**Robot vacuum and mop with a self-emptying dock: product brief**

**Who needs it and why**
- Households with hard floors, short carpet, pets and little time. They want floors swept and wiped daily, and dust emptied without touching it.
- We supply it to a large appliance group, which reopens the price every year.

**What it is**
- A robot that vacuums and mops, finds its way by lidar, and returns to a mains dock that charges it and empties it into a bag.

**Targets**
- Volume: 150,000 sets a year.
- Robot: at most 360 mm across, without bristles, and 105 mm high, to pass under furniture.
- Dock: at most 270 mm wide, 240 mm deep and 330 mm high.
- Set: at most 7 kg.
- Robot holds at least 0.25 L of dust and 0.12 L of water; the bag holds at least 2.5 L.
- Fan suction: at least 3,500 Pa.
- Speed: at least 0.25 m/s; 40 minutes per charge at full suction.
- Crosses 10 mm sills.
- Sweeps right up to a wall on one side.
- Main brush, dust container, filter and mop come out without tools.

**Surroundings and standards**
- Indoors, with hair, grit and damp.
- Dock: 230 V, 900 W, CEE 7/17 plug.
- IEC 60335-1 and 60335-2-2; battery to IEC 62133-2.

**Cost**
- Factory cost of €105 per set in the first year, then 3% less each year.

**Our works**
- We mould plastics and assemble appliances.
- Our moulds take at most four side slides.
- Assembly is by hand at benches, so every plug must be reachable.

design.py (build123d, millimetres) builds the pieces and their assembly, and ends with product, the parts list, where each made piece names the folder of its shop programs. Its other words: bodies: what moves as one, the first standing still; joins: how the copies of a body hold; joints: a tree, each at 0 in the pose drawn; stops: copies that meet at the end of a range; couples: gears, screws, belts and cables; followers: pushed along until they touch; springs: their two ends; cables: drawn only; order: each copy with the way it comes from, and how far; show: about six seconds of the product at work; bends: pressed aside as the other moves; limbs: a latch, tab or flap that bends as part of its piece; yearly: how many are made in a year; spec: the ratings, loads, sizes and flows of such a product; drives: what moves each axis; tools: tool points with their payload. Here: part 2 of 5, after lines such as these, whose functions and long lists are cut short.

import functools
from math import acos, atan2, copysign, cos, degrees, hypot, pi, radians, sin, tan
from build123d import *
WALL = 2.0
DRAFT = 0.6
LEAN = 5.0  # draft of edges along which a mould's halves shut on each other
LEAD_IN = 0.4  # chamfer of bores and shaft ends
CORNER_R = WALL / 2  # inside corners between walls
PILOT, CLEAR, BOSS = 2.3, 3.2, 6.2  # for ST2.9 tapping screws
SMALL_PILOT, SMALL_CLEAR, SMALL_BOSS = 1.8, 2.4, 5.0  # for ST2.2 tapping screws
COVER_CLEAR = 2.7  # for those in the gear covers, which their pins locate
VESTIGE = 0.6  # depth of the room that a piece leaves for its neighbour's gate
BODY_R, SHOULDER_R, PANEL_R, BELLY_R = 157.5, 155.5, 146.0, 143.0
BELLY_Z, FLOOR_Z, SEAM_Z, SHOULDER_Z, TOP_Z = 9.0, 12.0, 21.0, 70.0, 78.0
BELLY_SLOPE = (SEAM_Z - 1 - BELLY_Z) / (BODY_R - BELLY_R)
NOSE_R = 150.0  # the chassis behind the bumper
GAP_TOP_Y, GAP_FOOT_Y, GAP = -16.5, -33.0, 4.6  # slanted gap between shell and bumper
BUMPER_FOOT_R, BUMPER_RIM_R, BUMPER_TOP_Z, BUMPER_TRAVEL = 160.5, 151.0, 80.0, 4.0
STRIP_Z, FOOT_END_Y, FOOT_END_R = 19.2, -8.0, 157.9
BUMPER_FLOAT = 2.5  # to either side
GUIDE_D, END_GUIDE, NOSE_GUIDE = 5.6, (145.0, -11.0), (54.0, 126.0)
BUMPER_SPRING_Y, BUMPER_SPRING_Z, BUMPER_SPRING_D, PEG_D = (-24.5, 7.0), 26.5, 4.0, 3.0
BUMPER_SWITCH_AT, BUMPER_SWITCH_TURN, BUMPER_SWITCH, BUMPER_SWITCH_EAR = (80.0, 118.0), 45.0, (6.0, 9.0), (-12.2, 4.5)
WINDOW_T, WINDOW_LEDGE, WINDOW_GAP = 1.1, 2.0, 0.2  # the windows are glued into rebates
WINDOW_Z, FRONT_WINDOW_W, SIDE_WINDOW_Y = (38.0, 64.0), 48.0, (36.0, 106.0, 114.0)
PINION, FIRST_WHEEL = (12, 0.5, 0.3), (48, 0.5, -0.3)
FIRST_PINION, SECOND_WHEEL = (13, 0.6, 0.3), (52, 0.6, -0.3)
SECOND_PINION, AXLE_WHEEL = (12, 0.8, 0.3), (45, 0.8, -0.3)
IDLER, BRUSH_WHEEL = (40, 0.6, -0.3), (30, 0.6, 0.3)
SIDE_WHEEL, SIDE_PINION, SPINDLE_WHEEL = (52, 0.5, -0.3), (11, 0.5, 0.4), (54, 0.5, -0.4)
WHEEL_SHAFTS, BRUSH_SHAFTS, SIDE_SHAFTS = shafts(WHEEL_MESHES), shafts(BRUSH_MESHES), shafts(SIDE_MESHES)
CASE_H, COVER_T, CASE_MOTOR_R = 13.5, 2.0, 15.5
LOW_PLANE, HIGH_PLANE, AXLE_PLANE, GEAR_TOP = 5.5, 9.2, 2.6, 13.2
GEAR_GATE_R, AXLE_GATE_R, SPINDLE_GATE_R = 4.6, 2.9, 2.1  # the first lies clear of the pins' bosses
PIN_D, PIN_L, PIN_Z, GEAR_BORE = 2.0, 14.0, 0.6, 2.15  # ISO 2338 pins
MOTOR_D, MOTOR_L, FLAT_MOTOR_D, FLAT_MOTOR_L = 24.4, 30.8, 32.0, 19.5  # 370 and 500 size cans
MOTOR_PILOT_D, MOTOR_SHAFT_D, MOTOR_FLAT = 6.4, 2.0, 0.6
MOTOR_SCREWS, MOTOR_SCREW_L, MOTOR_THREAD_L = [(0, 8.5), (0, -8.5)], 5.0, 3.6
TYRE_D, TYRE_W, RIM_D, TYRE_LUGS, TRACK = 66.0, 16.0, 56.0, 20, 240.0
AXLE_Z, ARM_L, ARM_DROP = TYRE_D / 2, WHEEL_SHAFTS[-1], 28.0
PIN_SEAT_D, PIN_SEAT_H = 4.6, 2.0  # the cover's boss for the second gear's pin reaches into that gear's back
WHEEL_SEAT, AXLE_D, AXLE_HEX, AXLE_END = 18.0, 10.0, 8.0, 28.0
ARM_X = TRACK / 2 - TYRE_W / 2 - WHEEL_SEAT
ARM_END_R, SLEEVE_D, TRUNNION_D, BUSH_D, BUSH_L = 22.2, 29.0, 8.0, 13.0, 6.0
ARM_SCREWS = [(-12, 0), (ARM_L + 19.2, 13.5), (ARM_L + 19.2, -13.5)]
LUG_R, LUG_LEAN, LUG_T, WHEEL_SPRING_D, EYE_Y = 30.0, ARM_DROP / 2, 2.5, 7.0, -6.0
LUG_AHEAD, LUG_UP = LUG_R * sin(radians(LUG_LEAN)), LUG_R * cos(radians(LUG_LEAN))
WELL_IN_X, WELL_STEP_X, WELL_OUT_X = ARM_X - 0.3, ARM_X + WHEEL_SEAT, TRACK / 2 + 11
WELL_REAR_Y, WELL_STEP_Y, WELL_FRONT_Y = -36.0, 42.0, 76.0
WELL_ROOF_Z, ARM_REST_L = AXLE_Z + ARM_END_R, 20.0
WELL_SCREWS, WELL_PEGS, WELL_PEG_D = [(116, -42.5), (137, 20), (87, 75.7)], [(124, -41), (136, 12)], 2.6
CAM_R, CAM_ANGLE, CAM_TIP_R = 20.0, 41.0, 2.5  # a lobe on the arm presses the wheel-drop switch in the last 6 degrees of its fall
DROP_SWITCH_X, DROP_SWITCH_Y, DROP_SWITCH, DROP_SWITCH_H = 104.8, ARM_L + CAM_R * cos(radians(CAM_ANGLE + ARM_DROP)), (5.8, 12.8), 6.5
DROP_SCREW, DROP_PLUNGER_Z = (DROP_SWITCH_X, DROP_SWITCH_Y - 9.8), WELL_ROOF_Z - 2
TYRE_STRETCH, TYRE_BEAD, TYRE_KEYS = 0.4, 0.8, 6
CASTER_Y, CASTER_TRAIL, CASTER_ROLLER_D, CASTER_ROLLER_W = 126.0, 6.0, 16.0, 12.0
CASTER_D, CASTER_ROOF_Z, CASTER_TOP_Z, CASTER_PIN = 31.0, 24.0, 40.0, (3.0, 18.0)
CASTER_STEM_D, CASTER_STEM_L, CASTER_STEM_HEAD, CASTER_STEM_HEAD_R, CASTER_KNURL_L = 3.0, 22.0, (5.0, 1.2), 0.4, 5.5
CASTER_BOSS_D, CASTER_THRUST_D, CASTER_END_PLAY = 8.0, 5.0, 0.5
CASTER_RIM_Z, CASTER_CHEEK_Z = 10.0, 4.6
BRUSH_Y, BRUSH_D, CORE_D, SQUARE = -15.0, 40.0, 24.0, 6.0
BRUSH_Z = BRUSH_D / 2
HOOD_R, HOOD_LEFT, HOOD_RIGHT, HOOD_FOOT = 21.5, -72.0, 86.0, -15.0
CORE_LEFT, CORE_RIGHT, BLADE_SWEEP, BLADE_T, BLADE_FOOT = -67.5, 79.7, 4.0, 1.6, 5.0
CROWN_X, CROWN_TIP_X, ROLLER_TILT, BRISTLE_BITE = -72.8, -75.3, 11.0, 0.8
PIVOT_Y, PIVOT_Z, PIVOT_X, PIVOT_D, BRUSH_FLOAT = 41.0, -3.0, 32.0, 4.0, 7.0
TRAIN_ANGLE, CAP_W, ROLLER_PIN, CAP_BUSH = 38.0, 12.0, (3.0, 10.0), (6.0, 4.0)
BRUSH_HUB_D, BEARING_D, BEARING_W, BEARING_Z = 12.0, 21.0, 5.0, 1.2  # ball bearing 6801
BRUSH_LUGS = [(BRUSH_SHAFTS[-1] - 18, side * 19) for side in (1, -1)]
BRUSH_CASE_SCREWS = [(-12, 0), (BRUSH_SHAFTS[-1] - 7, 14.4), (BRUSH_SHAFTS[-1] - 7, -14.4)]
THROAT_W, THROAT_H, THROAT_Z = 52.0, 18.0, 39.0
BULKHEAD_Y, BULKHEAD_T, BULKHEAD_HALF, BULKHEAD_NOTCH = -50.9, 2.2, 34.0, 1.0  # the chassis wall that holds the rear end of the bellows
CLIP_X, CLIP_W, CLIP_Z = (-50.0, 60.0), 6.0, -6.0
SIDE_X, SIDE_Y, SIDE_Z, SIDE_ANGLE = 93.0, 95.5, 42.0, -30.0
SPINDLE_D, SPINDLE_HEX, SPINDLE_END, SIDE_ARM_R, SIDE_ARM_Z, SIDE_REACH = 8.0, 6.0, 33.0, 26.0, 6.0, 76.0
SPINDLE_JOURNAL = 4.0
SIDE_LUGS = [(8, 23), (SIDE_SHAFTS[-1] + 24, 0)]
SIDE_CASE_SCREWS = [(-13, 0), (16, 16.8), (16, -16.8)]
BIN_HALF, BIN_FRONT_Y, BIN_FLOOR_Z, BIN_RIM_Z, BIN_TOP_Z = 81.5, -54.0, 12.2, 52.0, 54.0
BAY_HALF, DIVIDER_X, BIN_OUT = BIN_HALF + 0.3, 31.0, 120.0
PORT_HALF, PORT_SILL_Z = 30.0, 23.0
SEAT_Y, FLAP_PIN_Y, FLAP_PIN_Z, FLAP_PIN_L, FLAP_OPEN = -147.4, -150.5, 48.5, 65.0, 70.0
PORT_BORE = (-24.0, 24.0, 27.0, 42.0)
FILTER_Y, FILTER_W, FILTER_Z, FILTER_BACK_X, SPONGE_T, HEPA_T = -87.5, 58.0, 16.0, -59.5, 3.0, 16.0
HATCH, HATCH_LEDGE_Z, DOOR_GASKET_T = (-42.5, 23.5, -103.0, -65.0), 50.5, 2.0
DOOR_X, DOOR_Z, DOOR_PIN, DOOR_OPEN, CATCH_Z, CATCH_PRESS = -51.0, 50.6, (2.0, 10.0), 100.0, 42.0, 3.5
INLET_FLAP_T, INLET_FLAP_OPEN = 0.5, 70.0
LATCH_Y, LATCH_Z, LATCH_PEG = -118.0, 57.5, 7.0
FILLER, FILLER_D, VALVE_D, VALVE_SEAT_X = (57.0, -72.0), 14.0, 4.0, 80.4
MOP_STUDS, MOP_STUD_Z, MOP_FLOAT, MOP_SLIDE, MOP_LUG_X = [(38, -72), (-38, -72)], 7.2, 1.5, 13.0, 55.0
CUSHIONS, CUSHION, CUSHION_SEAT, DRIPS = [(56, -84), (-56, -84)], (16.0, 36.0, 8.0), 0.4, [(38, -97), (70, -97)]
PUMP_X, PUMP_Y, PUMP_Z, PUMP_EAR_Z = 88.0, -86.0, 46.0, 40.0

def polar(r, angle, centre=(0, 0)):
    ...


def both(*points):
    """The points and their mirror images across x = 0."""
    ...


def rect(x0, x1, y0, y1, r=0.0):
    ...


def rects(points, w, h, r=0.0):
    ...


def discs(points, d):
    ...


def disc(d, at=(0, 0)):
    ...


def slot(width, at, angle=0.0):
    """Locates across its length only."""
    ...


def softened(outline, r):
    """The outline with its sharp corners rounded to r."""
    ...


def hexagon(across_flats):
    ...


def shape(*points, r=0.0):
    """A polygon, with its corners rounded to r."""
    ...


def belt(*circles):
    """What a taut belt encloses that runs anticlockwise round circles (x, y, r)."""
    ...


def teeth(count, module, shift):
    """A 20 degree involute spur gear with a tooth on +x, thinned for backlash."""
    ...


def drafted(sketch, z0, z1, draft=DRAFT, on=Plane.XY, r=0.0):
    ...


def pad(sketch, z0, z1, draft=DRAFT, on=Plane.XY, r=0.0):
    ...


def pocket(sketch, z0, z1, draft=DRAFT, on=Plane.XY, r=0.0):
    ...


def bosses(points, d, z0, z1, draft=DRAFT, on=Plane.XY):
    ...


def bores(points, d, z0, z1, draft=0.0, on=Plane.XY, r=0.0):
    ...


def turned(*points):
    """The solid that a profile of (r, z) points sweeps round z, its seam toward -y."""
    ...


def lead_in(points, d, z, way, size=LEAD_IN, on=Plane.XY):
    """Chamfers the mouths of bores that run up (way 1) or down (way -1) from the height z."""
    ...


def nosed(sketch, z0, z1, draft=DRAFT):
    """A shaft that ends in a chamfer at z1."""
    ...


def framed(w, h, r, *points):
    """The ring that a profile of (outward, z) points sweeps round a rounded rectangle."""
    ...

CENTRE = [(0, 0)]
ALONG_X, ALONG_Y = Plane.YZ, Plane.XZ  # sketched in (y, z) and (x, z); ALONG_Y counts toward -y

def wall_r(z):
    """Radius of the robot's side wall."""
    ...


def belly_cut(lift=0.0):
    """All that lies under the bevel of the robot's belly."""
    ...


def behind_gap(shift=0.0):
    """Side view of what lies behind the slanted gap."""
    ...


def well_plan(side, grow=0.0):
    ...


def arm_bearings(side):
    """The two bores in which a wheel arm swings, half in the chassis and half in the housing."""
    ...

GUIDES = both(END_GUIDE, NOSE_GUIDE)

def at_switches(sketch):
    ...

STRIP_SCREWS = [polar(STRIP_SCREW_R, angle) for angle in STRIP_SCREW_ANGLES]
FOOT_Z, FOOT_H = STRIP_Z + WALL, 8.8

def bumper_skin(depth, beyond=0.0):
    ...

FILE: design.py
def bumper_ring():
    inner_r = SHOULDER_R - WALL - 0.7
    with BuildPart() as ring:
        with BuildSketch(Plane((0, 0, 0), (0, -1, 0), (-1, 0, 0))):
            with BuildLine():
                Polyline((inner_r, SHOULDER_Z + 2), (BODY_R - 1.3, FOOT_Z), (BUMPER_FOOT_R, FOOT_Z), (BUMPER_FOOT_R - 0.1, FOOT_Z + 5.8),
                         (BODY_R, FOOT_Z + FOOT_H), (SHOULDER_R, SHOULDER_Z + 2))
                RadiusArc((SHOULDER_R, SHOULDER_Z + 2), (BUMPER_RIM_R + 1.4, BUMPER_TOP_Z), -13)
                Polyline((BUMPER_RIM_R + 1.4, BUMPER_TOP_Z), (BUMPER_RIM_R, BUMPER_TOP_Z), (BUMPER_RIM_R, BUMPER_TOP_Z - 2))
                RadiusArc((BUMPER_RIM_R, BUMPER_TOP_Z - 2), (inner_r, SHOULDER_Z + 2), 14)
            make_face()
        revolve(axis=Axis.Z)
    return ring.part


def front_opening(play=0.0):
    half, (low, high) = FRONT_WINDOW_W / 2 - play, WINDOW_Z
    return drafted(rect(-half, half, low + play, high - play, 6 - play), -145, -190, 0, ALONG_Y)


def side_opening(play=0.0):
    (rear, low_front, high_front), low, high = SIDE_WINDOW_Y, WINDOW_Z[0] + play, WINDOW_Z[1] - play
    return drafted(shape((rear + play, low), (low_front - play, low), (high_front - play, high), (rear + play, high), r=4 - play), 98, 190, 0, ALONG_X)


def foot_ends():
    """What is left off the raised foot, which ends in a step on each flank."""
    outside = turned((FOOT_END_R, FOOT_Z), (170, FOOT_Z), (170, FOOT_Z + FOOT_H), (BODY_R, FOOT_Z + FOOT_H))
    return outside & drafted(rect(-180, 180, -60, FOOT_END_Y), FOOT_Z + FOOT_H, FOOT_Z)


def window_seat(opening):
    """A rebate for the pane, and the hole inside its ledge."""
    return (opening() & bumper_skin(WINDOW_T, 1)) + opening(WINDOW_LEDGE + WINDOW_GAP)


def make_bumper():
    with BuildPart() as bumper:
        add(bumper_ring())
        pocket(behind_gap(GAP), -170, 170, 0, ALONG_X)
        add([window_seat(front_opening), window_seat(side_opening), foot_ends()], mode=Mode.SUBTRACT)
        bores(STRIP_SCREWS, SMALL_PILOT, STRIP_Z, STRIP_Z + 7.3)
    return bumper.part


def make_front_window():
    with BuildPart() as window:
        add(bumper_skin(WINDOW_T))
        add(front_opening(WINDOW_GAP), mode=Mode.INTERSECT)
    return window.part


def make_side_window():
    with BuildPart() as window:
        add(bumper_skin(WINDOW_T))
        add(side_opening(WINDOW_GAP), mode=Mode.INTERSECT)
    return window.part


def make_bumper_strip():
    """Carries the bumper on four tabs. Their diamond windows let it float back and sideways, and centre it again.

    A flag at each shoulder breaks its switch's beam after 1.5 mm: both for a hit on the nose, the near one alone for a hit on a shoulder or a flank.
    """
    end_y, mouth = GAP_FOOT_Y + GAP, BUMPER_SWITCH[1] / 2 + 0.3
    tabs = rects(both((END_GUIDE[0] + 3.7, end_y + 14)), 24, 28) + rects(both((NOSE_GUIDE[0], NOSE_GUIDE[1] + 6.5)), 18, 26, 1)
    outline = (disc(2 * BUMPER_FOOT_R) & rect(-170, 170, FOOT_END_Y, 170)) + (disc(2 * FOOT_END_R) & rect(-170, 170, end_y, 0))
    plan = (disc(2 * BUMPER_FOOT_R + 2) - disc(2 * NOSE_R + 1) + tabs + at_switches(rect(-7, 7, mouth, mouth + 8))) & outline
    with BuildPart() as strip:
        pad(plan, 0, WALL, 0)
        for (x, y), play in zip(GUIDES, (0.55, 0.55, 0.3, 0.3)):
            corners = [(0, play), (BUMPER_FLOAT - play, BUMPER_TRAVEL / 2), (0, BUMPER_TRAVEL - play), (play - BUMPER_FLOAT, BUMPER_TRAVEL / 2)]
            pocket(belt(*[(x + across, y + along, GUIDE_D / 2 + play) for across, along in corners]), 0, WALL, 0)
        bosses(both((END_GUIDE[0], BUMPER_SPRING_Y[0])), PEG_D + 0.1, 1, BUMPER_SPRING_Z + 4 - STRIP_Z)
        bores(STRIP_SCREWS, SMALL_CLEAR, 0, WALL)
    return strip.part


# Tension springs: wire, coils, and the length inside the hooks when free and when fitted; only the coil is drawn
BUMPER_WIRE, BUMPER_COILS, BUMPER_SPRING_FREE, BUMPER_SPRING_FITTED = 0.4, 44, 24.4, BUMPER_SPRING_Y[1] - BUMPER_SPRING_Y[0] + PEG_D
WHEEL_WIRE, WHEEL_COILS, WHEEL_SPRING_FREE, WHEEL_SPRING_FITTED = 0.8, 40, 43.6, ARM_L + LUG_AHEAD - EYE_Y - 3
BUMPER_SPRING_L, WHEEL_SPRING_L = BUMPER_SPRING_FITTED - 6.2, WHEEL_SPRING_FITTED - 6.8


def coil(outer, wire, length):
    pad(disc(outer), 0, length, 0)
    bores(CENTRE, outer - 2 * wire, 0, length)


def make_bumper_spring():
    with BuildPart() as spring:
        coil(BUMPER_SPRING_D, BUMPER_WIRE, BUMPER_SPRING_L)
    return spring.part


# ---- Gears and gear cases -------------------------------------------------------------------

def d_shaft(d):
    return disc(d) - rect(MOTOR_FLAT, 2, -2, 2)


def cluster(wheel, wheel_w, pinion, length):
    """A wheel and a pinion in one, running on a steel pin."""
    pad(teeth(*wheel), 0, wheel_w, 0)
    pocket(disc(wheel[1] * (wheel[0] - 8)) - disc(pinion[1] * (pinion[0] + 3.5)), wheel_w, WALL, 3)
    pad(teeth(*pinion), wheel_w, length, 0)
    bores(CENTRE, GEAR_BORE, 0, length)
    lead_in(CENTRE, GEAR_BORE, 0, 1)
    lead_in(CENTRE, GEAR_BORE, length, -1)


def gear_tray(circles, screws, pins):
    """An open gear case with the motor's face under it. pins: place and height of each pin's boss."""
    pad(belt(*circles), 0, CASE_H)
    pocket(belt(*[(x, y, r - WALL) for x, y, r in circles]), CASE_H, WALL, r=CORNER_R)
    bosses(screws, SMALL_BOSS + 0.4, 0, CASE_H)
    bores(screws, SMALL_PILOT + 0.1, CASE_H, 3, DRAFT)
    bores(CENTRE, MOTOR_PILOT_D + 0.1, 0, WALL)
    lead_in(CENTRE, MOTOR_PILOT_D + 0.1, 0, 1)
    bores(MOTOR_SCREWS, 2.7, 0, WALL)
    for x, height in pins:
        bosses([(x, 0)], 5.6, 1, height)
        bores([(x, 0)], PIN_D - 0.03, PIN_Z, height)
        lead_in([(x, 0)], PIN_D - 0.03, height, -1, 0.3)


def gear_lid(circles, screws, pins):
    """The last pin locates it in a round hole; one before that clocks it in a slot along the line of centres, which still bears the teeth's force."""
    seats = lambda d: Sketch([slot(d, (x, 0)).face() for x in pins[:-1]] + [disc(d, (pins[-1], 0)).face()])
    pad(belt(*circles) + discs(screws, SMALL_BOSS + 0.4), 0, COVER_T, 0)
    bores(screws, COVER_CLEAR, 0, COVER_T)
    pocket(seats(PIN_D + 0.05), 0, PIN_Z + PIN_L + 0.1 - CASE_H, 0)
    pocket(seats(PIN_D + 0.65), 0, 0.4, 45)


def make_motor_pinion():
    """The shaft's flat drives it; the end of its bore and the gear case's cover keep it in place."""
    with BuildPart() as pinion:
        pad(teeth(*PINION), 0, 8, 0)
        pocket(d_shaft(MOTOR_SHAFT_D - 0.04), 0, 4, 0)
        bores(CENTRE, MOTOR_SHAFT_D + 0.6, 0, 0.75, 45)
    return pinion.part


def make_first_gear():
    with BuildPart() as gear:
        cluster(FIRST_WHEEL, 3, FIRST_PINION, GEAR_TOP - LOW_PLANE)
    return gear.part


def make_second_gear():
    with BuildPart() as gear:
        cluster(SECOND_WHEEL, GEAR_TOP - HIGH_PLANE, SECOND_PINION, GEAR_TOP - AXLE_PLANE)
        bores(CENTRE, PIN_SEAT_D + 0.8, 0, PIN_SEAT_H, DRAFT)
        lead_in(CENTRE, GEAR_BORE, PIN_SEAT_H, 1)
    return gear.part


def make_axle_gear():
    """Output gear and hollow axle in one, measured from the arm's floor."""
    with BuildPart() as gear:
        pad(teeth(*AXLE_WHEEL), AXLE_PLANE, AXLE_PLANE + 6, 0)
        pocket(disc(29) - disc(12.2), AXLE_PLANE + 6, AXLE_PLANE + 2.6, 0)
        bosses(CENTRE, 12.4, WALL + 0.2, CASE_H - 0.1)
        nosed(disc(AXLE_D - 0.08), WALL + 0.2, 0.2)
        nosed(disc(AXLE_D - 0.12), CASE_H - 0.1, AXLE_END - 7.5)
        nosed(hexagon(AXLE_HEX), AXLE_END - 8, AXLE_END)
        bores(CENTRE, 6.4, 0.2, AXLE_END - 10.5, DRAFT)
        bores(CENTRE, PILOT + 0.1, AXLE_END, AXLE_END - 11, DRAFT)
    return gear.part


# ---- Drive wheels ---------------------------------------------------------------------------

ARM_CIRCLES = [(0, 0, CASE_MOTOR_R), (ARM_L, 0, ARM_END_R)]


def make_right_wheel_arm():
    eye = (-LUG_AHEAD, -LUG_UP)
    with BuildPart() as arm:
        pad(belt((0, 0, 8), (*eye, 4)), 0, LUG_T, 0)
        pad(belt((*polar(-CASE_MOTOR_R + 1, CAM_ANGLE), CAM_TIP_R + 0.5), (*polar(-CAM_R, CAM_ANGLE), CAM_TIP_R + 0.1)), 0, CASE_H)
        gear_tray(ARM_CIRCLES, ARM_SCREWS, [(WHEEL_SHAFTS[1], LOW_PLANE - 0.2), (WHEEL_SHAFTS[2], AXLE_PLANE - 0.2)])
        bores([eye], 3, 0, LUG_T)
        bores([(ARM_L, 0)], AXLE_D + 0.05, 0, WALL)
        lead_in([(ARM_L, 0)], AXLE_D + 0.05, WALL, -1, 0.3)
        # the sleeve round the motor is the inner trunnion
        pad(disc(SLEEVE_D) - disc(MOTOR_D + 0.3), 0, -4)
    return arm.part


def make_left_wheel_arm():
    with BuildPart() as arm:
        add(mirror(make_right_wheel_arm(), Plane.XZ, mode=Mode.PRIVATE))
    return arm.part


def make_wheel_arm_cover():
    seat = [(WHEEL_SHAFTS[2], 0)]
    with BuildPart() as cover:
        gear_lid(ARM_CIRCLES, ARM_SCREWS, WHEEL_SHAFTS[1:3])
        bosses(seat, PIN_SEAT_D, LEAD_IN, -PIN_SEAT_H)
        bores(seat, PIN_D + 0.05, LEAD_IN, -PIN_SEAT_H)
        lead_in(seat, PIN_D + 0.05, -PIN_SEAT_H, 1, 0.3)
        # the second gear's gate runs in a groove
        pocket(Pos(WHEEL_SHAFTS[2], 0) * (disc(2 * GEAR_GATE_R + 3) - disc(2 * GEAR_GATE_R - 3)), 0, VESTIGE, LEAN)
        # the bush is pressed in from the inside, up to a shoulder
        bosses([(ARM_L, 0)], BUSH_D + 4, 1, BUSH_L + 1)
        bores([(ARM_L, 0)], BUSH_D - 0.08, 0, BUSH_L)
        bores([(ARM_L, 0)], BUSH_D + 0.4, 0, BUSH_L / 2, 4)
        bores([(ARM_L, 0)], AXLE_D + 1, 0, BUSH_L + 1)
        bosses(CENTRE, TRUNNION_D + 3, 1, WHEEL_SEAT - 0.3 - CASE_H)
        bosses(CENTRE, TRUNNION_D + 0.1, 1, 8)
        bores(CENTRE, TRUNNION_D - 3, 0, 6.4, DRAFT)
    return cover.part


def tyre_bead(d):
    """The keys on the rim's parting line, and the tyre's pockets for them: they carry the torque and keep the tyre on."""
    z = AXLE_END - WHEEL_SEAT + 1
    spokes = [Rot(0, 0, 360 * (k + 0.25) / TYRE_KEYS) * drafted(rect(d / 4, d, -8, 8), 0, TYRE_W, 0) for k in range(TYRE_KEYS)]
    return [turned((d / 2 - 0.5, z - 2.6), (d / 2 + TYRE_BEAD, z), (d / 2 - 0.5, z + 2.6)) & spoke for spoke in spokes]


def make_wheel():
    web = AXLE_END - WHEEL_SEAT
    with BuildPart() as wheel:
        bosses(CENTRE, RIM_D, web + 1, 0, 1)
        bosses(CENTRE, RIM_D, web + 1, TYRE_W, 1.5)
        add(tyre_bead(RIM_D))
        pocket(disc(RIM_D - 4) - disc(BUSH_D + 8.2), 0, web, r=CORNER_R)
        bores(CENTRE, RIM_D - 4, TYRE_W, web + WALL, DRAFT, r=CORNER_R)
        for k in range(3):
            pad(Rot(0, 0, 60 * k) * rects(CENTRE, RIM_D - 2, 1.4), web + 1, 3)
        # the ring overlaps the bearing boss and keeps hair out
        pocket(disc(BUSH_D + 5.2) - disc(AXLE_HEX + 4.8), 0, web, r=CORNER_R)
        bores(CENTRE, AXLE_HEX + 6, 0, 3)
        pocket(hexagon(AXLE_HEX + 0.15), 3, web)
        pocket(hexagon(AXLE_HEX + 0.15 + 2 * LEAD_IN), 3, 3.1 + LEAD_IN, 45)
        bores(CENTRE, CLEAR, web, TYRE_W)
        bores([polar(AXLE_GATE_R, 60 * k) for k in range(6)], 1.9, web, web + VESTIGE, LEAN)  # for the axle's gate, whichever way it goes in
    return wheel.part


def make_tyre():
    with BuildPart() as tyre:
        pad(disc(TYRE_D - 4), 0, TYRE_W, 0)
        pad(disc(TYRE_D), TYRE_W / 2 - 1, TYRE_W / 2 + 1, 0)
        for row, z in enumerate((0, TYRE_W)):
            with BuildSketch(mode=Mode.PRIVATE) as lugs:
                with PolarLocations(TYRE_D / 2 - 1.7, TYRE_LUGS, row * 180 / TYRE_LUGS):
                    Rectangle(3, 6)
            pad(lugs.sketch, TYRE_W / 2, z, 1)
        bores(CENTRE, RIM_D - TYRE_STRETCH, 0, TYRE_W)
        add(tyre_bead(RIM_D - TYRE_STRETCH), mode=Mode.SUBTRACT)
    return tyre.part


SPRING_X, SPRING_Z = ARM_X + LUG_T / 2, AXLE_Z + LUG_UP


def lug_slot(side):
    return drafted(rect(side * (WELL_IN_X - 0.6), side * (ARM_X + LUG_T + 1.1), ARM_L - 16.3, ARM_L + 15.3), WELL_ROOF_Z + WALL + 1, WELL_ROOF_Z - 2, LEAN)


def make_right_wheel_housing():
    roof = WELL_ROOF_Z + WALL
    with BuildPart() as housing:
        pad(well_plan(1, 2.15), AXLE_Z, roof)
        add(drafted(rect(WELL_STEP_X - 3, WELL_OUT_X + 1.8, -34, 34), roof - 1, 72) & drafted(disc(TYRE_D + 8, (0, AXLE_Z)), 100, 140, 0, ALONG_X))
        front_x, front_y = WELL_SCREWS[-1]
        pad(rects(WELL_SCREWS[:-1], 10, 10, 3) + rects(WELL_PEGS, 9, 9, 2) + rect(front_x - 4, WELL_IN_X - 0.7, front_y - 3.4, front_y + 3.2, 1.5), AXLE_Z, AXLE_Z + WALL, 0)
        pocket(well_plan(1), AXLE_Z, WELL_ROOF_Z, r=CORNER_R)
        # the corner is square only where the arm's end rests in it
        add(drafted(well_plan(1), AXLE_Z, WELL_ROOF_Z) & drafted(rects([(ARM_X, 0)], 6, ARM_REST_L), AXLE_Z, roof), mode=Mode.SUBTRACT)
        hood = drafted(rect(WELL_STEP_X - 1, WELL_OUT_X - 0.35, -32, 32), roof - 3 - CORNER_R, 72) & drafted(disc(TYRE_D + 4, (0, AXLE_Z)), 100, 140, 0, ALONG_X)
        add(hood.fillet(CORNER_R, hood.edges().filter_by(GeomType.LINE, reverse=True)), mode=Mode.SUBTRACT)
        arm_bearings(1)
        bores(WELL_SCREWS, CLEAR, AXLE_Z, AXLE_Z + WALL)
        bores(WELL_PEGS, WELL_PEG_D + 0.2, AXLE_Z, AXLE_Z + WALL)
        # slot for the arm's lug, eye for the spring, seat for the wheel-drop switch
        add(lug_slot(1), mode=Mode.SUBTRACT)
        pad(rect(ARM_X, ARM_X + LUG_T, EYE_Y - 6, EYE_Y + 4), roof - 1, SPRING_Z + 4)
        pad(rect(ARM_X, ARM_X + LUG_T, WELL_REAR_Y, EYE_Y - 5), roof - 1, SPRING_Z)
        bores([(EYE_Y, SPRING_Z)], 3, ARM_X - 1, ARM_X + LUG_T + 1, on=ALONG_X)
        switch = [(DROP_SWITCH_X, DROP_SWITCH_Y)]
        pad(rects(switch, DROP_SWITCH[0] + 2.8, DROP_SWITCH[1] + 2.8), roof - 1, roof + 3)
        bosses([DROP_SCREW], BOSS, roof - 1, roof + DROP_SWITCH_H - 0.1)
        pocket(rects(switch, DROP_SWITCH[0] + 0.2, DROP_SWITCH[1] + 0.2), roof, roof + 3, 0)
        bores(switch, 3, WELL_ROOF_Z, roof)
        bores([DROP_SCREW], PILOT + 0.1, roof + DROP_SWITCH_H, WELL_ROOF_Z, DRAFT)
    return housing.part


def make_left_wheel_housing():
    with BuildPart() as housing:
        add(mirror(make_right_wheel_housing(), Plane.YZ, mode=Mode.PRIVATE))
    return housing.part


def make_wheel_spring():
    with BuildPart() as spring:
        coil(WHEEL_SPRING_D, WHEEL_WIRE, WHEEL_SPRING_L)
    return spring.part


def make_caster_fork():
    """Its drum stays inside the well; only two ramped cheeks stand below the belly, behind the skids."""
    roof, half, stem_end = CASTER_ROLLER_D + 2, CASTER_ROLLER_W / 2 + 0.2, CASTER_TOP_Z - CASTER_STEM_L
    cheek = shape((-11, CASTER_RIM_Z + 0.5), (-CASTER_TRAIL - 2.5, CASTER_CHEEK_Z), (-CASTER_TRAIL + 2, CASTER_CHEEK_Z), (8, CASTER_RIM_Z + 0.5))
    with BuildPart() as fork:
        bosses(CENTRE, CASTER_D, CASTER_RIM_Z, roof + WALL)
        room = disc(CASTER_D - 3.6) + (disc(CASTER_D - 2.4) & rect(-half, half, -20, 0))  # the wall is thinner behind the roller
        pocket(room & (rects(CENTRE, 2 * half, 40) + rects(both((CASTER_PIN[1] / 2 + 5, 0)), 10, 18)), CASTER_RIM_Z, roof)
        add(drafted(cheek, -20, 20, 0, ALONG_X) & drafted(rects(both(((half + CASTER_PIN[1] / 2) / 2, 0)), CASTER_PIN[1] / 2 - half, 30), CASTER_RIM_Z, 0))
        # the stem is pressed in to the floor of the hub; only a narrow collar rubs on the chassis, so that the trail can turn it
        bosses(CENTRE, CASTER_BOSS_D - 1, roof + 1, CASTER_ROOF_Z - 0.6)
        bosses(CENTRE, CASTER_THRUST_D, roof + 1, CASTER_ROOF_Z)
        bosses(CENTRE, CASTER_THRUST_D + 1, roof + 1, stem_end - 1.2)
        bores(CENTRE, CASTER_STEM_D - 0.08, CASTER_ROOF_Z, stem_end)
        lead_in(CENTRE, CASTER_STEM_D - 0.08, CASTER_ROOF_Z, -1, 0.3)
        bores([(-CASTER_TRAIL, CASTER_ROLLER_D / 2)], CASTER_PIN[0] - 0.04, -20, 20, on=ALONG_X)
    return fork.part


def make_caster_stem():
    """Measured from under its head, which keeps the caster in. Its end is knurled for the fork; its shank and the fork's collar are greased."""
    head_d, head_h = CASTER_STEM_HEAD
    with BuildPart() as stem:
        nosed(disc(CASTER_STEM_D), 0, -CASTER_STEM_L, 0)
        pad(disc(head_d), 0, head_h, 0, r=CASTER_STEM_HEAD_R)
    return stem.part


def make_caster_roller():
    r, half = CASTER_ROLLER_D / 2, CASTER_ROLLER_W / 2
    with BuildPart() as roller:
        with BuildSketch(Plane.XZ):
            with BuildLine():
                ThreePointArc((r - 1.3, -half), (r, 0), (r - 1.3, half))
                Polyline((r - 1.3, half), (0, half), (0, -half), (r - 1.3, -half))
            make_face()
        revolve(axis=Axis.Z)
        for side in (1, -1):
            add(turned((3, side * half), (r - 2.6, side * half), (r - 2.7, side), (3.1, side)), mode=Mode.SUBTRACT)
        bores(CENTRE, CASTER_PIN[0] + 0.15, -half, half)
    return roller.part


# ---- Main brush -----------------------------------------------------------------------------

BRUSH_DRIVE = Plane((HOOD_LEFT, *polar(BRUSH_SHAFTS[-1], TRAIN_ANGLE)), (0, *polar(-1, TRAIN_ANGLE)), (-1, 0, 0))
FRAME_SCREWS = [tuple(BRUSH_DRIVE.from_local_coords((x, y, 0)))[1:] for x, y in BRUSH_LUGS]
BRUSH_CIRCLES = [(0, 0, CASE_MOTOR_R), (BRUSH_SHAFTS[2], 0, 15.2), (BRUSH_SHAFTS[3], 0, 12.8), (BRUSH_SHAFTS[2], 0, 15.2)]
HOOD_OUT = HOOD_R + WALL
FRAME_ARM_X, FRAME_FEET, FRAME_FOOT, FRAME_REST_Z = PIVOT_X + 7.3, both((38, -27.5)), (8.0, 9.0), FLOOR_Z - BRUSH_Z
CLIPS = [(x, side) for x in CLIP_X for side in (1, -1)]


def arch(r, foot):
    with BuildSketch() as sketch:
        with BuildLine():
            Polyline((-r, 0), (-r - 0.2, foot), (r + 0.2, foot), (r, 0))
            ThreePointArc((r, 0), (0, r), (-r, 0))
        make_face()
    return sketch.sketch


def throat(grow=0.0):
    return rects([(0, THROAT_Z - BRUSH_Z)], THROAT_W + 2 * grow, THROAT_H + 2 * grow, 4 + grow)

def make_brush_frame():
    chimney_top = THROAT_Z - BRUSH_Z + THROAT_H / 2 + 2.5
    (top_y, top_z), (front_y, front_z) = FRAME_SCREWS
    with BuildPart() as frame:
        pad(arch(HOOD_OUT, HOOD_FOOT), HOOD_LEFT, HOOD_RIGHT + 1, 0, ALONG_X)
        pocket(rect(HOOD_RIGHT - 0.3, 100, -30, 30), HOOD_OUT + 1, HOOD_FOOT - 1)
        # the chimney is blended into the hood, and ends flush behind it
        pad(rect(-THROAT_W / 2 - 4.4, THROAT_W / 2 + 4.4, -HOOD_OUT - 10, 2.4, 2), HOOD_FOOT, chimney_top + WALL)
        fillet([edge for edge in frame.edges(Select.NEW) if edge.center().Z > HOOD_FOOT + 1], CORNER_R)
        pocket(rect(-60, 60, -60, -HOOD_OUT - 0.4), HOOD_FOOT, chimney_top + WALL, -DRAFT)
        # arms with their trunnions, feet that rest on the chassis, catches for the guard
        for end in (-3.5, 3.5):
            pad(rects(both((FRAME_ARM_X, (HOOD_R + PIVOT_Y + 3.5) / 2)), 3, PIVOT_Y + 3.5 - HOOD_R), PIVOT_Z, PIVOT_Z + end)
        for side in (1, -1):
            bosses([(PIVOT_Y, PIVOT_Z)], PIVOT_D, side * (PIVOT_X + 7), side * (PIVOT_X - 2), 0, ALONG_X)
        pad(rects(FRAME_FEET, *FRAME_FOOT), FRAME_REST_Z, FRAME_REST_Z + WALL, 0)
        pad(rects([(x, side * HOOD_OUT) for x, side in CLIPS], CLIP_W, 2), HOOD_FOOT, CLIP_Z)
        # bosses for the gear case
        pad(rect(HOOD_LEFT, HOOD_LEFT + 9, top_y - 2.3, top_y + 2.3), HOOD_R, top_z + 2.4)
        pad(rect(HOOD_LEFT, HOOD_LEFT + 9, HOOD_R, front_y + 2.6), front_z - 2.2, front_z + 2.2)
        bores(FRAME_SCREWS, SMALL_PILOT, HOOD_LEFT, HOOD_LEFT + 8.2, on=ALONG_X)
        room = drafted(arch(HOOD_R, HOOD_FOOT - 1), HOOD_LEFT, HOOD_RIGHT, 0, ALONG_X) & drafted(rect(HOOD_LEFT + 1.8, HOOD_RIGHT - WALL, -30, 30), HOOD_FOOT - 1, 30)
        ends = room.faces().sort_by(Axis.X)
        add(room.fillet(CORNER_R, [edge for end in (ends[0], ends[-1]) for edge in end.edges().sort_by(Axis.Z)[1:]]), mode=Mode.SUBTRACT)
        pocket(rect(-THROAT_W / 2 - 2.4, THROAT_W / 2 + 2.4, -HOOD_R - 0.4, 0.4, 1.6), HOOD_FOOT, chimney_top, r=CORNER_R)
        pocket(throat(), HOOD_R - 1, 30, 0, ALONG_Y)
        pocket(arch(BRUSH_HUB_D / 2 + 0.4, HOOD_FOOT - 1), HOOD_LEFT - 1, HOOD_LEFT + 3, 0, ALONG_X)
        pocket(rect(HOOD_RIGHT - 4, HOOD_RIGHT + 2, -CAP_W / 2 - 0.25, CAP_W / 2 + 0.25), HOOD_FOOT, CAP_W / 2)
    return frame.part


CLIP_Y = HOOD_OUT + 1.2


def make_brush_guard():
    """Four hooks hold it; their 45 degree backs let one end go at a pull of about 25 N."""
    arm = CLIP_Y
    with BuildPart() as guard:
        pad(rect(HOOD_LEFT, HOOD_RIGHT + 1, -arm - 2.8, arm + 2.8, 2), HOOD_FOOT, HOOD_FOOT - WALL, 20)
        pocket(rect(HOOD_LEFT + 5, CORE_RIGHT - 1, -15, 15, 3), HOOD_FOOT, HOOD_FOOT - WALL, 0)
        windows = rects([(x, side * (arm - 0.35)) for x, side in CLIPS], CLIP_W + 1.6, 3) - rects([(x, side * (arm + 1.15)) for x, side in CLIPS], CLIP_W, 2)
        pocket(windows, HOOD_FOOT - WALL, HOOD_FOOT)
        for x, side in CLIPS:
            hook = [(0.15, HOOD_FOOT), (1.5, HOOD_FOOT), (1.2, CLIP_Z + 3), (0.3, CLIP_Z + 3), (-0.8, CLIP_Z + 0.9), (-0.8, CLIP_Z + 0.55), (0, CLIP_Z - 0.25)]
            add(drafted(shape(*[(side * (arm + y), z) for y, z in hook]), x - CLIP_W, x + CLIP_W, 0, ALONG_X) & drafted(rects([(x, 0)], CLIP_W, 80), HOOD_FOOT, 0))
        # four lugs locate it between the frame's ends; the post holds the bearing cap in its slot
        pad(rects([(x, side * 15) for x in (HOOD_LEFT + 2.9, HOOD_RIGHT - WALL - 1.1) for side in (1, -1)], 1.8, 6), HOOD_FOOT, HOOD_FOOT + 3, 5)
        pad(rect(HOOD_RIGHT - WALL, HOOD_RIGHT, -CAP_W / 2 + 0.2, CAP_W / 2 - 0.2), HOOD_FOOT - 1, -CAP_W / 2)
    return guard.part


def make_scraper_strip():
    """Lies on the floor behind the roller, and turns what the bristles fling up into the throat."""
    with BuildPart() as strip:
        pad(rect(HOOD_LEFT + 5, CORE_RIGHT - 1, -20.5, -15.5), 0, BRUSH_Z + HOOD_FOOT - WALL, 0)
    return strip.part


def make_brush_duct():
    """A bellows with 0.7 mm walls from the floating frame to the chassis, measured rearward from the throat.

    A bead buttons it into the throat and a groove into the chassis' wall; behind that a flared lip seals on the bin, which bends it back by 0.8 to 1 mm.
    """
    groove, face = [BRUSH_Y - HOOD_R - BULKHEAD_Y + side * BULKHEAD_T / 2 for side in (-1, 1)], BRUSH_Y - HOOD_R - BIN_FRONT_Y
    folds = [(4.5 if k % 2 else 1.0, 3.5 + (groove[0] - 4.6) * k / 4) for k in range(5)]
    spigot = [(0.2, -1.2), (1.3, -0.1), (0.35, -0.1), (0.35, 2.5), (1.4, 2.5), (1.4, 3.2)]
    grommet = [(3, folds[-1][1] + 0.1), (3, groove[0]), (BULKHEAD_NOTCH, groove[0]), (BULKHEAD_NOTCH, groove[1]), (3, groove[1]), (3, groove[1] + 1)]
    lip = [(0.6, groove[1] + 1), (2.2, face + 0.7), (1.5, face + 1.15), (-0.6, groove[1] + 1)]
    bore = [(out - 1.35, z) for out, z in folds[::-1]] + [(-1.2, 2.5), (-1.2, -1.2)]
    with BuildPart() as duct:
        add(framed(THROAT_W, THROAT_H, 4, *spigot, *folds, *grommet, *lip, *bore))
    return duct.part


def make_brush_gear_case():
    with BuildPart() as case:
        pad(belt(*[(x, y, 3.2) for x, y in BRUSH_LUGS]), 0, WALL, 0)
        gear_tray(BRUSH_CIRCLES, BRUSH_CASE_SCREWS, [(BRUSH_SHAFTS[1], LOW_PLANE - 0.2), (BRUSH_SHAFTS[2], HIGH_PLANE - 0.2)])
        bores(BRUSH_LUGS, SMALL_CLEAR, 0, WALL)
        seat, seat_top = [(BRUSH_SHAFTS[3], 0)], BEARING_Z + BEARING_W
        bosses(seat, BEARING_D + 3.6, 1, seat_top)
        bores(seat, BEARING_D - 0.04, BEARING_Z, seat_top)
        bores(seat, BEARING_D - 2.6, 0, BEARING_Z)
        lead_in(seat, BEARING_D - 0.04, seat_top, -1, 0.3)
    return case.part


def make_brush_gear_cover():
    with BuildPart() as cover:
        gear_lid(BRUSH_CIRCLES, BRUSH_CASE_SCREWS, BRUSH_SHAFTS[1:3])
        bores([(BRUSH_SHAFTS[3], 0)], 4.15, 0, COVER_T)
        lead_in([(BRUSH_SHAFTS[3], 0)], 4.15, 0, 1, 0.3)
    return cover.part


def make_idler_gear():
    width = GEAR_TOP - HIGH_PLANE
    with BuildPart() as gear:
        pad(teeth(*IDLER), 0, width, 0)
        pocket(disc(19) - disc(6), width, WALL, 0)
        bores(CENTRE, GEAR_BORE, 0, width)
        lead_in(CENTRE, GEAR_BORE, 0, 1)
    return gear.part


def make_brush_gear():
    shoulder = BEARING_Z + BEARING_W
    with BuildPart() as gear:
        pad(teeth(*BRUSH_WHEEL), HIGH_PLANE, GEAR_TOP, 0)
        bosses(CENTRE, BRUSH_HUB_D + 2, HIGH_PLANE, shoulder)
        bosses(CENTRE, BRUSH_HUB_D + 0.04, shoulder, BEARING_Z + 0.5, 0)
        bosses(CENTRE, BRUSH_HUB_D + 0.04, BEARING_Z + 0.5, -WALL, 5)
        nosed(disc(4), GEAR_TOP, CASE_H + COVER_T - 0.2, 0)
        pocket(rects(CENTRE, SQUARE + 0.2, SQUARE + 0.2), -WALL, GEAR_TOP - 2.4)
        pocket(rects(CENTRE, SQUARE + 0.2 + 2 * LEAD_IN, SQUARE + 0.2 + 2 * LEAD_IN), -WALL, LEAD_IN + 0.1 - WALL, 45)
        bosses(CENTRE, 2.6, GEAR_TOP - 2, HOOD_LEFT - CROWN_TIP_X + 0.3)  # takes the roller's end thrust
    return gear.part


BEARING_RING = 1.45


def make_brush_bearing():
    """Outer ring, with its balls and shields."""
    with BuildPart() as ring:
        pad(disc(BEARING_D) - disc(BRUSH_HUB_D + 2 * BEARING_RING + 0.1), 0, BEARING_W, 0)
        chamfer(ring.edges().sort_by(SortBy.LENGTH)[-2:], 0.3)
    return ring.part


def make_brush_bearing_ring():
    with BuildPart() as ring:
        pad(disc(BRUSH_HUB_D + 2 * BEARING_RING) - disc(BRUSH_HUB_D), 0, BEARING_W, 0)
    return ring.part


BLADE_ENDS = (CORE_LEFT + 4, CORE_RIGHT - 2)
CORE_BORE = CORE_D - 4


def chevron(t):
    (left, right), middle = BLADE_ENDS, sum(BLADE_ENDS) / 2
    line = [(left, BLADE_SWEEP), (middle, -BLADE_SWEEP), (right, BLADE_SWEEP)]
    return shape(*[(x, y - t / 2) for x, y in line], *[(x, y + t / 2) for x, y in line[::-1]])


def roller_tube(d0, d1):
    return drafted(disc(d1) - disc(d0), CORE_LEFT, CORE_RIGHT, 0, ALONG_X)


def make_roller_core():
    """Its square is crowned, so that the roller swings down out of the frame and pulls out of the socket."""
    crown = {CORE_LEFT - 1.5: SQUARE - 1.5, CROWN_X + 0.5: SQUARE, CROWN_X - 0.5: SQUARE, CROWN_TIP_X: SQUARE - 1}
    with BuildPart() as core:
        bosses(CENTRE, CORE_D, CORE_LEFT, CORE_RIGHT, 0, ALONG_X)
        add(ALONG_X.location * turned((0, CORE_LEFT), (CORE_D / 2, CORE_LEFT), (3.5, CORE_LEFT - 1.7), (0, CORE_LEFT - 1.7)))
        loft([ALONG_X.offset(x) * rects(CENTRE, width, width) for x, width in crown.items()], ruled=True)
        bores(CENTRE, CORE_BORE, CORE_RIGHT, CORE_LEFT + 1.5, DRAFT, ALONG_X)
        groove = drafted(chevron(BLADE_FOOT), 0, CORE_D, 0) & roller_tube(CORE_D - 1.6, CORE_D + 2)
        add([groove, Rot(180, 0, 0) * groove], mode=Mode.SUBTRACT)
    return core.part


def make_roller_blade():
    """A T in section: its foot is bonded into a recess of the core."""
    with BuildPart() as blade:
        pad(chevron(BLADE_T), 0, BRUSH_D, 0)
        add(drafted(chevron(BLADE_FOOT), 0, CORE_D, 0) & roller_tube(CORE_D - 1.6, CORE_D + 0.8))
        add(roller_tube(CORE_D - 1.6, BRUSH_D - 1), mode=Mode.INTERSECT)
    return blade.part


def make_bristle_row():
    with BuildPart() as row:
        pad(chevron(2.4), 0, BRUSH_D, 0)
        add(roller_tube(CORE_D, BRUSH_D + 2 * BRISTLE_BITE), mode=Mode.INTERSECT)
        gaps = drafted(rects([(BLADE_ENDS[0] + 4.2 + 5.3 * k, 0) for k in range(26)], 2.4, 20), 0, BRUSH_D, 0)
        add(gaps & roller_tube(CORE_D + 2, BRUSH_D + 4), mode=Mode.SUBTRACT)
    return row.part


ROLLER_PIN_Z = 6 - ROLLER_PIN[1]


def make_roller_plug():
    """Holds the steel pin on which the roller's free end runs."""
    with BuildPart() as plug:
        bosses(CENTRE, CORE_D, 0, 1.5, 0)
        nosed(disc(CORE_BORE + 0.08), 0, -7)
        bores(CENTRE, CORE_BORE - 3.6, -7, -0.4, DRAFT)
        bosses(CENTRE, ROLLER_PIN[0] + 4, 0, ROLLER_PIN_Z - 1.5)
        bores(CENTRE, ROLLER_PIN[0] - 0.06, ROLLER_PIN_Z, 1.5)
        lead_in(CENTRE, ROLLER_PIN[0] - 0.06, 1.5, -1, 0.3)
    return plug.part


def make_bearing_cap():
    with BuildPart() as cap:
        pad(rects(CENTRE, 18, 18, 3), 0, WALL, 0)
        pad(rects(CENTRE, CAP_W, CAP_W, 3), WALL, 6)
        bores(CENTRE, CAP_BUSH[0] - 0.06, 0, CAP_BUSH[1])
        bores(CENTRE, ROLLER_PIN[0] + 0.6, 0, 4.6)
        lead_in(CENTRE, CAP_BUSH[0] - 0.06, 0, 1, 0.3)
    return cap.part


# ---- Side brush -----------------------------------------------------------------------------

SIDE_CIRCLES = [(x, 0, FLAT_MOTOR_D / 2 + 0.5) for x in SIDE_SHAFTS[::2]]
HUB_TOP_Z, HUB_SEAT_Z, TUFT_D, TUFT_BORE = SIDE_Z - SPINDLE_END + 7.8, SIDE_Z - SPINDLE_END, 2.6, 2.3


def make_side_gear_case():
    with BuildPart() as case:
        pad(belt((SIDE_LUGS[0][0], 0, 7), (*SIDE_LUGS[0], 4)) + belt((SIDE_SHAFTS[2], 0, 7), (*SIDE_LUGS[1], 4)), 0, WALL, 0)
        gear_tray(SIDE_CIRCLES, SIDE_CASE_SCREWS, [(SIDE_SHAFTS[1], LOW_PLANE - 0.2)])
        bores(SIDE_LUGS, CLEAR, 0, WALL)
        bores([(SIDE_SHAFTS[2], 0)], SPINDLE_JOURNAL + 0.15, 0, WALL)
        lead_in([(SIDE_SHAFTS[2], 0)], SPINDLE_JOURNAL + 0.15, WALL, -1, 0.3)
    return case.part


def make_side_gear_cover():
    with BuildPart() as cover:
        gear_lid(SIDE_CIRCLES, SIDE_CASE_SCREWS, SIDE_SHAFTS[1:2])
        bosses([(SIDE_SHAFTS[2], 0)], SPINDLE_D + 4, 1, 8)
        bores([(SIDE_SHAFTS[2], 0)], SPINDLE_D + 0.15, 0, 8, DRAFT)
        lead_in([(SIDE_SHAFTS[2], 0)], SPINDLE_D + 0.15, 0, 1)
    return cover.part


def make_side_gear():
    with BuildPart() as gear:
        cluster(SIDE_WHEEL, 3, SIDE_PINION, GEAR_TOP - LOW_PLANE)
    return gear.part


def make_spindle_gear():
    with BuildPart() as gear:
        pad(teeth(*SPINDLE_WHEEL), HIGH_PLANE, GEAR_TOP, 0)
        pocket(disc(22) - disc(SPINDLE_D + 3), GEAR_TOP, HIGH_PLANE + WALL, 0)
        bosses(CENTRE, SPINDLE_JOURNAL + 1.2, HIGH_PLANE, WALL + 0.2)
        bosses(CENTRE, SPINDLE_JOURNAL, WALL + 0.2, 0.2, 0)
        nosed(disc(SPINDLE_D), GEAR_TOP, SPINDLE_END - 7.8)
        nosed(hexagon(SPINDLE_HEX), SPINDLE_END - 7.8, SPINDLE_END)
        bores(CENTRE, 2.3, 0.2, SPINDLE_END - 9.5, DRAFT)
        bores(CENTRE, SMALL_PILOT + 0.1, SPINDLE_END, SPINDLE_END - 10, DRAFT)
    return gear.part


def make_side_brush_hub():
    plan = disc(13) + rects(CENTRE, 2 * SIDE_ARM_R, 4.8, 1)
    with BuildPart() as hub:
        pad(plan, SIDE_ARM_Z - 2.3, SIDE_ARM_Z + 2.3, 1)
        bosses(CENTRE, 12, SIDE_ARM_Z, HUB_TOP_Z)
        pocket(hexagon(SPINDLE_HEX + 0.15), HUB_TOP_Z, HUB_SEAT_Z)
        bores(CENTRE, 6.4, SIDE_ARM_Z - 2.3, HUB_SEAT_Z - WALL, DRAFT)
        bores(CENTRE, SMALL_CLEAR, 0, HUB_SEAT_Z)
        pocket(discs([polar(SPINDLE_GATE_R, 60 * k) for k in range(6)], 1.7) + disc(3.8), HUB_SEAT_Z, HUB_SEAT_Z - VESTIGE, 0)  # for the spindle's gate
        for side in (1, -1):
            bores([(0, SIDE_ARM_Z)], TUFT_BORE, side * SIDE_ARM_R, side * (SIDE_ARM_R - 9), on=ALONG_X)
    return hub.part


def make_bristle_tuft():
    with BuildPart() as tuft:
        bosses([(0, SIDE_ARM_Z)], TUFT_D, SIDE_ARM_R - 9, SIDE_ARM_R + 1, 0, ALONG_X)
        loft([ALONG_X.offset(SIDE_ARM_R + 0.5) * rects([(0, SIDE_ARM_Z)], 3, 2.8), ALONG_X.offset(SIDE_REACH) * rects([(0, 0.7)], 9, 1.4)])
    return tuft.part


# ---- Bin, tank and mop ----------------------------------------------------------------------

BIN_INNER_R = wall_r(BIN_TOP_Z) - WALL
FILTER_H = BIN_RIM_Z - WALL - FILTER_Z
PIN_SLOTS = both((FLAP_PIN_L / 2 - 1.5, FLAP_PIN_Y))


def bin_plan(x0, x1, front, r):
    return rect(x0, x1, -170, front, 2) & disc(2 * r)


def tank_plan(inset=0.0):
    return bin_plan(DIVIDER_X + 1 + inset, BIN_HALF - 2.2 - inset, BIN_FRONT_Y - 2.2 - inset, BIN_INNER_R - inset)


def bin_inlet():
    return rects([(0, THROAT_Z)], THROAT_W - 2, THROAT_H - 2, 3)


def filter_pocket():
    return rects([(FILTER_Y, FILTER_Z + FILTER_H / 2)], FILTER_W, FILTER_H, 3)


def filter_grille():
    return rects([(FILTER_Y + 11.2 * (k - 2), FILTER_Z + FILTER_H / 2) for k in range(5)], 9.4, FILTER_H - 4, 1)


def valve_seat(end):
    at = (PUMP_Y, PUMP_Z)
    return drafted(disc(VALVE_D, at), BIN_HALF - 4, end, 0, ALONG_X) + drafted(disc(VALVE_D + 2, at), VALVE_SEAT_X, end, 0, ALONG_X)


def bin_bowl(floor):
    """All that lies over the bin's floor, which bends up along the belly's bevel."""
    knee = BELLY_R + (floor - BELLY_Z - 2.5) / BELLY_SLOPE
    bowl = turned((0, floor), (knee, floor), (knee + 20, floor + 20 * BELLY_SLOPE), (knee + 20, TOP_Z), (0, TOP_Z))
    return bowl.fillet(3, bowl.edges().filter_by(GeomType.CIRCLE).sort_by(SortBy.RADIUS)[:1])


def make_bin():
    floor = BIN_FLOOR_Z + WALL
    with BuildPart() as tray:
        pad(rect(-BIN_HALF, BIN_HALF, -170, BIN_FRONT_Y, 1.5), BIN_FLOOR_Z, BIN_RIM_Z)
        add(turned((0, 0), (BODY_R, 0), (BODY_R, SEAM_Z), (wall_r(BIN_TOP_Z), BIN_TOP_Z), (0, BIN_TOP_Z)), mode=Mode.INTERSECT)
        add(belly_cut(), mode=Mode.SUBTRACT)
        # dust room and water tank, round the frames of the port and the filter
        port_frame = rect(-PORT_HALF - 4.2, PORT_HALF + 4.2, -170, SEAT_Y + WALL, 1)
        filter_frame = rect(-90, FILTER_BACK_X + 1.8, FILTER_Y - FILTER_W / 2 - 1.8, BIN_FRONT_Y, 1)
        rooms = bin_plan(-BIN_HALF + 2.2, DIVIDER_X - 1, BIN_FRONT_Y - 2.2, BIN_INNER_R) + tank_plan() - port_frame - filter_frame
        for plan in rooms.faces():
            room = drafted(softened(plan, 2), BIN_RIM_Z, floor - 1) & bin_bowl(floor)
            floors = [face for face in room.faces() if face.normal_at().Z < -0.5]
            add(room.fillet(CORNER_R, [edge for face in floors for edge in face.edges() if sum(edge in other.edges() for other in floors) == 1]), mode=Mode.SUBTRACT)
        pocket(bin_inlet(), -BIN_FRONT_Y - 1, -BIN_FRONT_Y + 4, 0, ALONG_Y)
        # emptying port: recess for the flap, its seat, and slots for its pin
        pocket(rect(-PORT_HALF - 0.3, PORT_HALF + 0.3, -170, SEAT_Y + 0.2, 1.2), BIN_RIM_Z, PORT_SILL_Z, r=0.7)
        pocket(rect(-PORT_HALF - 2, PORT_HALF + 2, -170, SEAT_Y, 1.5), BIN_FLOOR_Z, PORT_SILL_Z - 2.6, r=CORNER_R)
        pocket(rect(*PORT_BORE, 3), -SEAT_Y - 4, -SEAT_Y + 1, 0, ALONG_Y)
        pocket(rects(PIN_SLOTS, 3.2, PIN_D), BIN_RIM_Z, FLAP_PIN_Z - PIN_D / 2, 0)
        # filter pocket with its grille
        pocket(filter_pocket(), -BIN_HALF - 1, FILTER_BACK_X, on=ALONG_X, r=CORNER_R)
        pocket(filter_grille(), FILTER_BACK_X - 1, FILTER_BACK_X + 4, 0, ALONG_X)
        # seats of the tank's valves, and two blind studs on which the mop plate hangs
        add(valve_seat(BIN_HALF + 1), mode=Mode.SUBTRACT)
        bores(DRIPS, VALVE_D, BIN_FLOOR_Z, floor)
        bosses(MOP_STUDS, BOSS, floor - 0.5, floor + 3.5)
        bosses(MOP_STUDS, BOSS, BIN_FLOOR_Z, MOP_STUD_Z)
        bores(MOP_STUDS, PILOT + 0.1, MOP_STUD_Z, floor + 2, DRAFT)
    return tray.part


DOOR_R, DOOR_SEAT = BIN_TOP_Z - DOOR_Z, 4.0
DOOR_Y, DOOR_PIN_BORE = (HATCH[2] - DOOR_SEAT, HATCH[3] + DOOR_SEAT), DOOR_PIN[0] - 0.03
TROUGH_R, CATCH_X, CATCH_Y, CATCH_W = DOOR_R + 0.7, HATCH[1] - 0.8, sum(DOOR_Y) / 2, 12.0


def hatch_plan(grow, left=None):
    x0, x1, y0, y1 = HATCH
    return rect(left or x0 - grow, x1 + grow, y0 - grow, y1 + grow, 0.5 if left else 2)


def door_hinge(d, y0, y1):
    return drafted(disc(d, (DOOR_X, DOOR_Z)), -y0, -y1, 0, ALONG_Y)


def door_trough(grow, end, top):
    """Half round, with upright sides from its axis to the height top."""
    r, (rear, front) = TROUGH_R + grow, DOOR_Y
    section = disc(2 * r, (DOOR_X, DOOR_Z)) + rect(DOOR_X - r, DOOR_X + r, DOOR_Z, 60)
    return drafted(section, 50, 120, 0, ALONG_Y) & drafted(rect(-70, 0, rear - end, front + end), top, 40)


def door_scoop(grow):
    return rect(HATCH[1] - 11 - grow, HATCH[1] + DOOR_SEAT + grow, DOOR_Y[0] - 14 - grow, DOOR_Y[0] + 6, 3)


def make_bin_lid():
    """Welded on, so that the tank is tight; the dust room opens by the hatch."""
    rear, front = DOOR_Y
    catch = shape((HATCH[1], HATCH_LEDGE_Z), (HATCH[1] + 2, HATCH_LEDGE_Z), (CATCH_X + 1.8, CATCH_Z), (CATCH_X, CATCH_Z))
    with BuildPart() as lid:
        pad(bin_plan(-BIN_HALF + 0.4, BIN_HALF - 0.4, BIN_FRONT_Y - 0.4, wall_r(BIN_TOP_Z)), BIN_RIM_Z, BIN_TOP_Z, 0)
        # a tongue locates the lid for welding; two pegs keep the flap's pin down
        pad((tank_plan(0.05) - tank_plan(1.3)) & rect(0, 90, -120, 0), BIN_RIM_Z, BIN_RIM_Z - 1.5, 0)
        pad(rects(both((FLAP_PIN_L / 2 - 1, FLAP_PIN_Y)), 1.8, PIN_D - 0.2), BIN_RIM_Z, FLAP_PIN_Z + PIN_D / 2, 0)
        # the filler plug lies flush, with room for a fingertip
        recess = lambda grow: belt((*FILLER, FILLER_D / 2 + 3.2 + grow), (FILLER[0], FILLER[1] - 16, 5 + grow))
        pad(recess(1.3), BIN_RIM_Z, BIN_RIM_Z - 1.5)
        pocket(recess(0), BIN_TOP_Z, BIN_TOP_Z - 1.5, 0)
        bores([FILLER], FILLER_D, BIN_RIM_Z - 2, BIN_TOP_Z)
        bosses([(0, LATCH_Y), (0, LATCH_Y + LATCH_PEG)], SMALL_BOSS, BIN_TOP_Z - 1, LATCH_Z)
        bosses([(0, LATCH_Y + LATCH_PEG)], 2.4, LATCH_Z, LATCH_Z + WALL, 0)
        bosses([(0, LATCH_Y)], SMALL_BOSS, BIN_RIM_Z, BIN_RIM_Z - 1)
        bores([(0, LATCH_Y)], SMALL_PILOT, LATCH_Z, BIN_RIM_Z + 0.2)
        # the door lies flush on a ledge, its knuckles in a trough; a fingertip gets under its tab
        pad(hatch_plan(DOOR_SEAT + 1.5, DOOR_X) + door_scoop(1.5), BIN_RIM_Z, HATCH_LEDGE_Z - 1.5)
        add(door_trough(1.5, 4, BIN_RIM_Z))
        pocket(hatch_plan(DOOR_SEAT, DOOR_X) + door_scoop(0), BIN_TOP_Z, HATCH_LEDGE_Z)
        add([door_trough(0, 0, BIN_TOP_Z), door_hinge(DOOR_PIN_BORE, rear - 5, front + 5)], mode=Mode.SUBTRACT)
        pocket(hatch_plan(0), BIN_TOP_Z, CATCH_Z, 0)
        add(drafted(catch, -rear, -front, 0, ALONG_Y) & drafted(rects([(HATCH[1], CATCH_Y)], 12, CATCH_W + 2), HATCH_LEDGE_Z, CATCH_Z, LEAN))
    return lid.part


def make_bin_door():
    """Its hook has a 45 degree back, and lets go at a pull of about 10 N on the tab."""
    rear, front = DOOR_Y[0] + 0.2, DOOR_Y[1] - 0.2
    barb = shape((CATCH_X - 0.5, CATCH_Z + 0.5), (CATCH_X + 0.5, CATCH_Z - 0.5), (CATCH_X + 0.5, CATCH_Z - 0.8), (CATCH_X - 0.5, CATCH_Z - 2.5))
    with BuildPart() as door:
        pad(hatch_plan(DOOR_SEAT - 0.2, DOOR_X - 1) + rect(HATCH[1] - 9, HATCH[1] + 2, rear - 4, rear + 2, 1.5), BIN_RIM_Z, BIN_TOP_Z, 0)
        pocket(rect(DOOR_X - 2, DOOR_X, rear - 1, front + 1), BIN_RIM_Z, BIN_TOP_Z, 0)
        add(door_hinge(2 * DOOR_R, rear, front))
        pad(rect(DOOR_X, DOOR_X + DOOR_R, rear, front), DOOR_Z, BIN_RIM_Z, 0)
        pocket(rect(DOOR_X - 4, DOOR_X + 4, rear + 8, front - 8), DOOR_Z - 4, DOOR_Z, 0)
        pocket(rect(DOOR_X - 2, DOOR_X + 4, rear + 8, front - 8), DOOR_Z, BIN_RIM_Z, 0)
        add([door_hinge(DOOR_PIN[0] + 0.15, end, end + way * 6.4) for end, way in ((rear, 1), (front, -1))], mode=Mode.SUBTRACT)
        pad(rects([(CATCH_X - 0.85, CATCH_Y)], 1.4, CATCH_W), BIN_RIM_Z, CATCH_Z - 2.5)
        pad(barb, -CATCH_Y - CATCH_W / 2 + 0.2, -CATCH_Y + CATCH_W / 2 - 0.2, 0, ALONG_Y)
    return door.part


def make_door_gasket():
    with BuildPart() as gasket:
        pad(hatch_plan(DOOR_SEAT - 0.5) - hatch_plan(0.2), 0, DOOR_GASKET_T, 0)
    return gasket.part


def make_inlet_flap():
    """Measured from the bin's rim. Glued along its top edge, it lifts in the air stream and keeps the dust in when the bin is out."""
    with BuildPart() as flap:
        pad(rect(-THROAT_W / 2 - 1.5, THROAT_W / 2 + 1.5, THROAT_Z - THROAT_H / 2 - 1 - BIN_RIM_Z, -0.5, 2), 0, INLET_FLAP_T, 0)
    return flap.part


LATCH_CATCH_Y = -152.9 - LATCH_Y
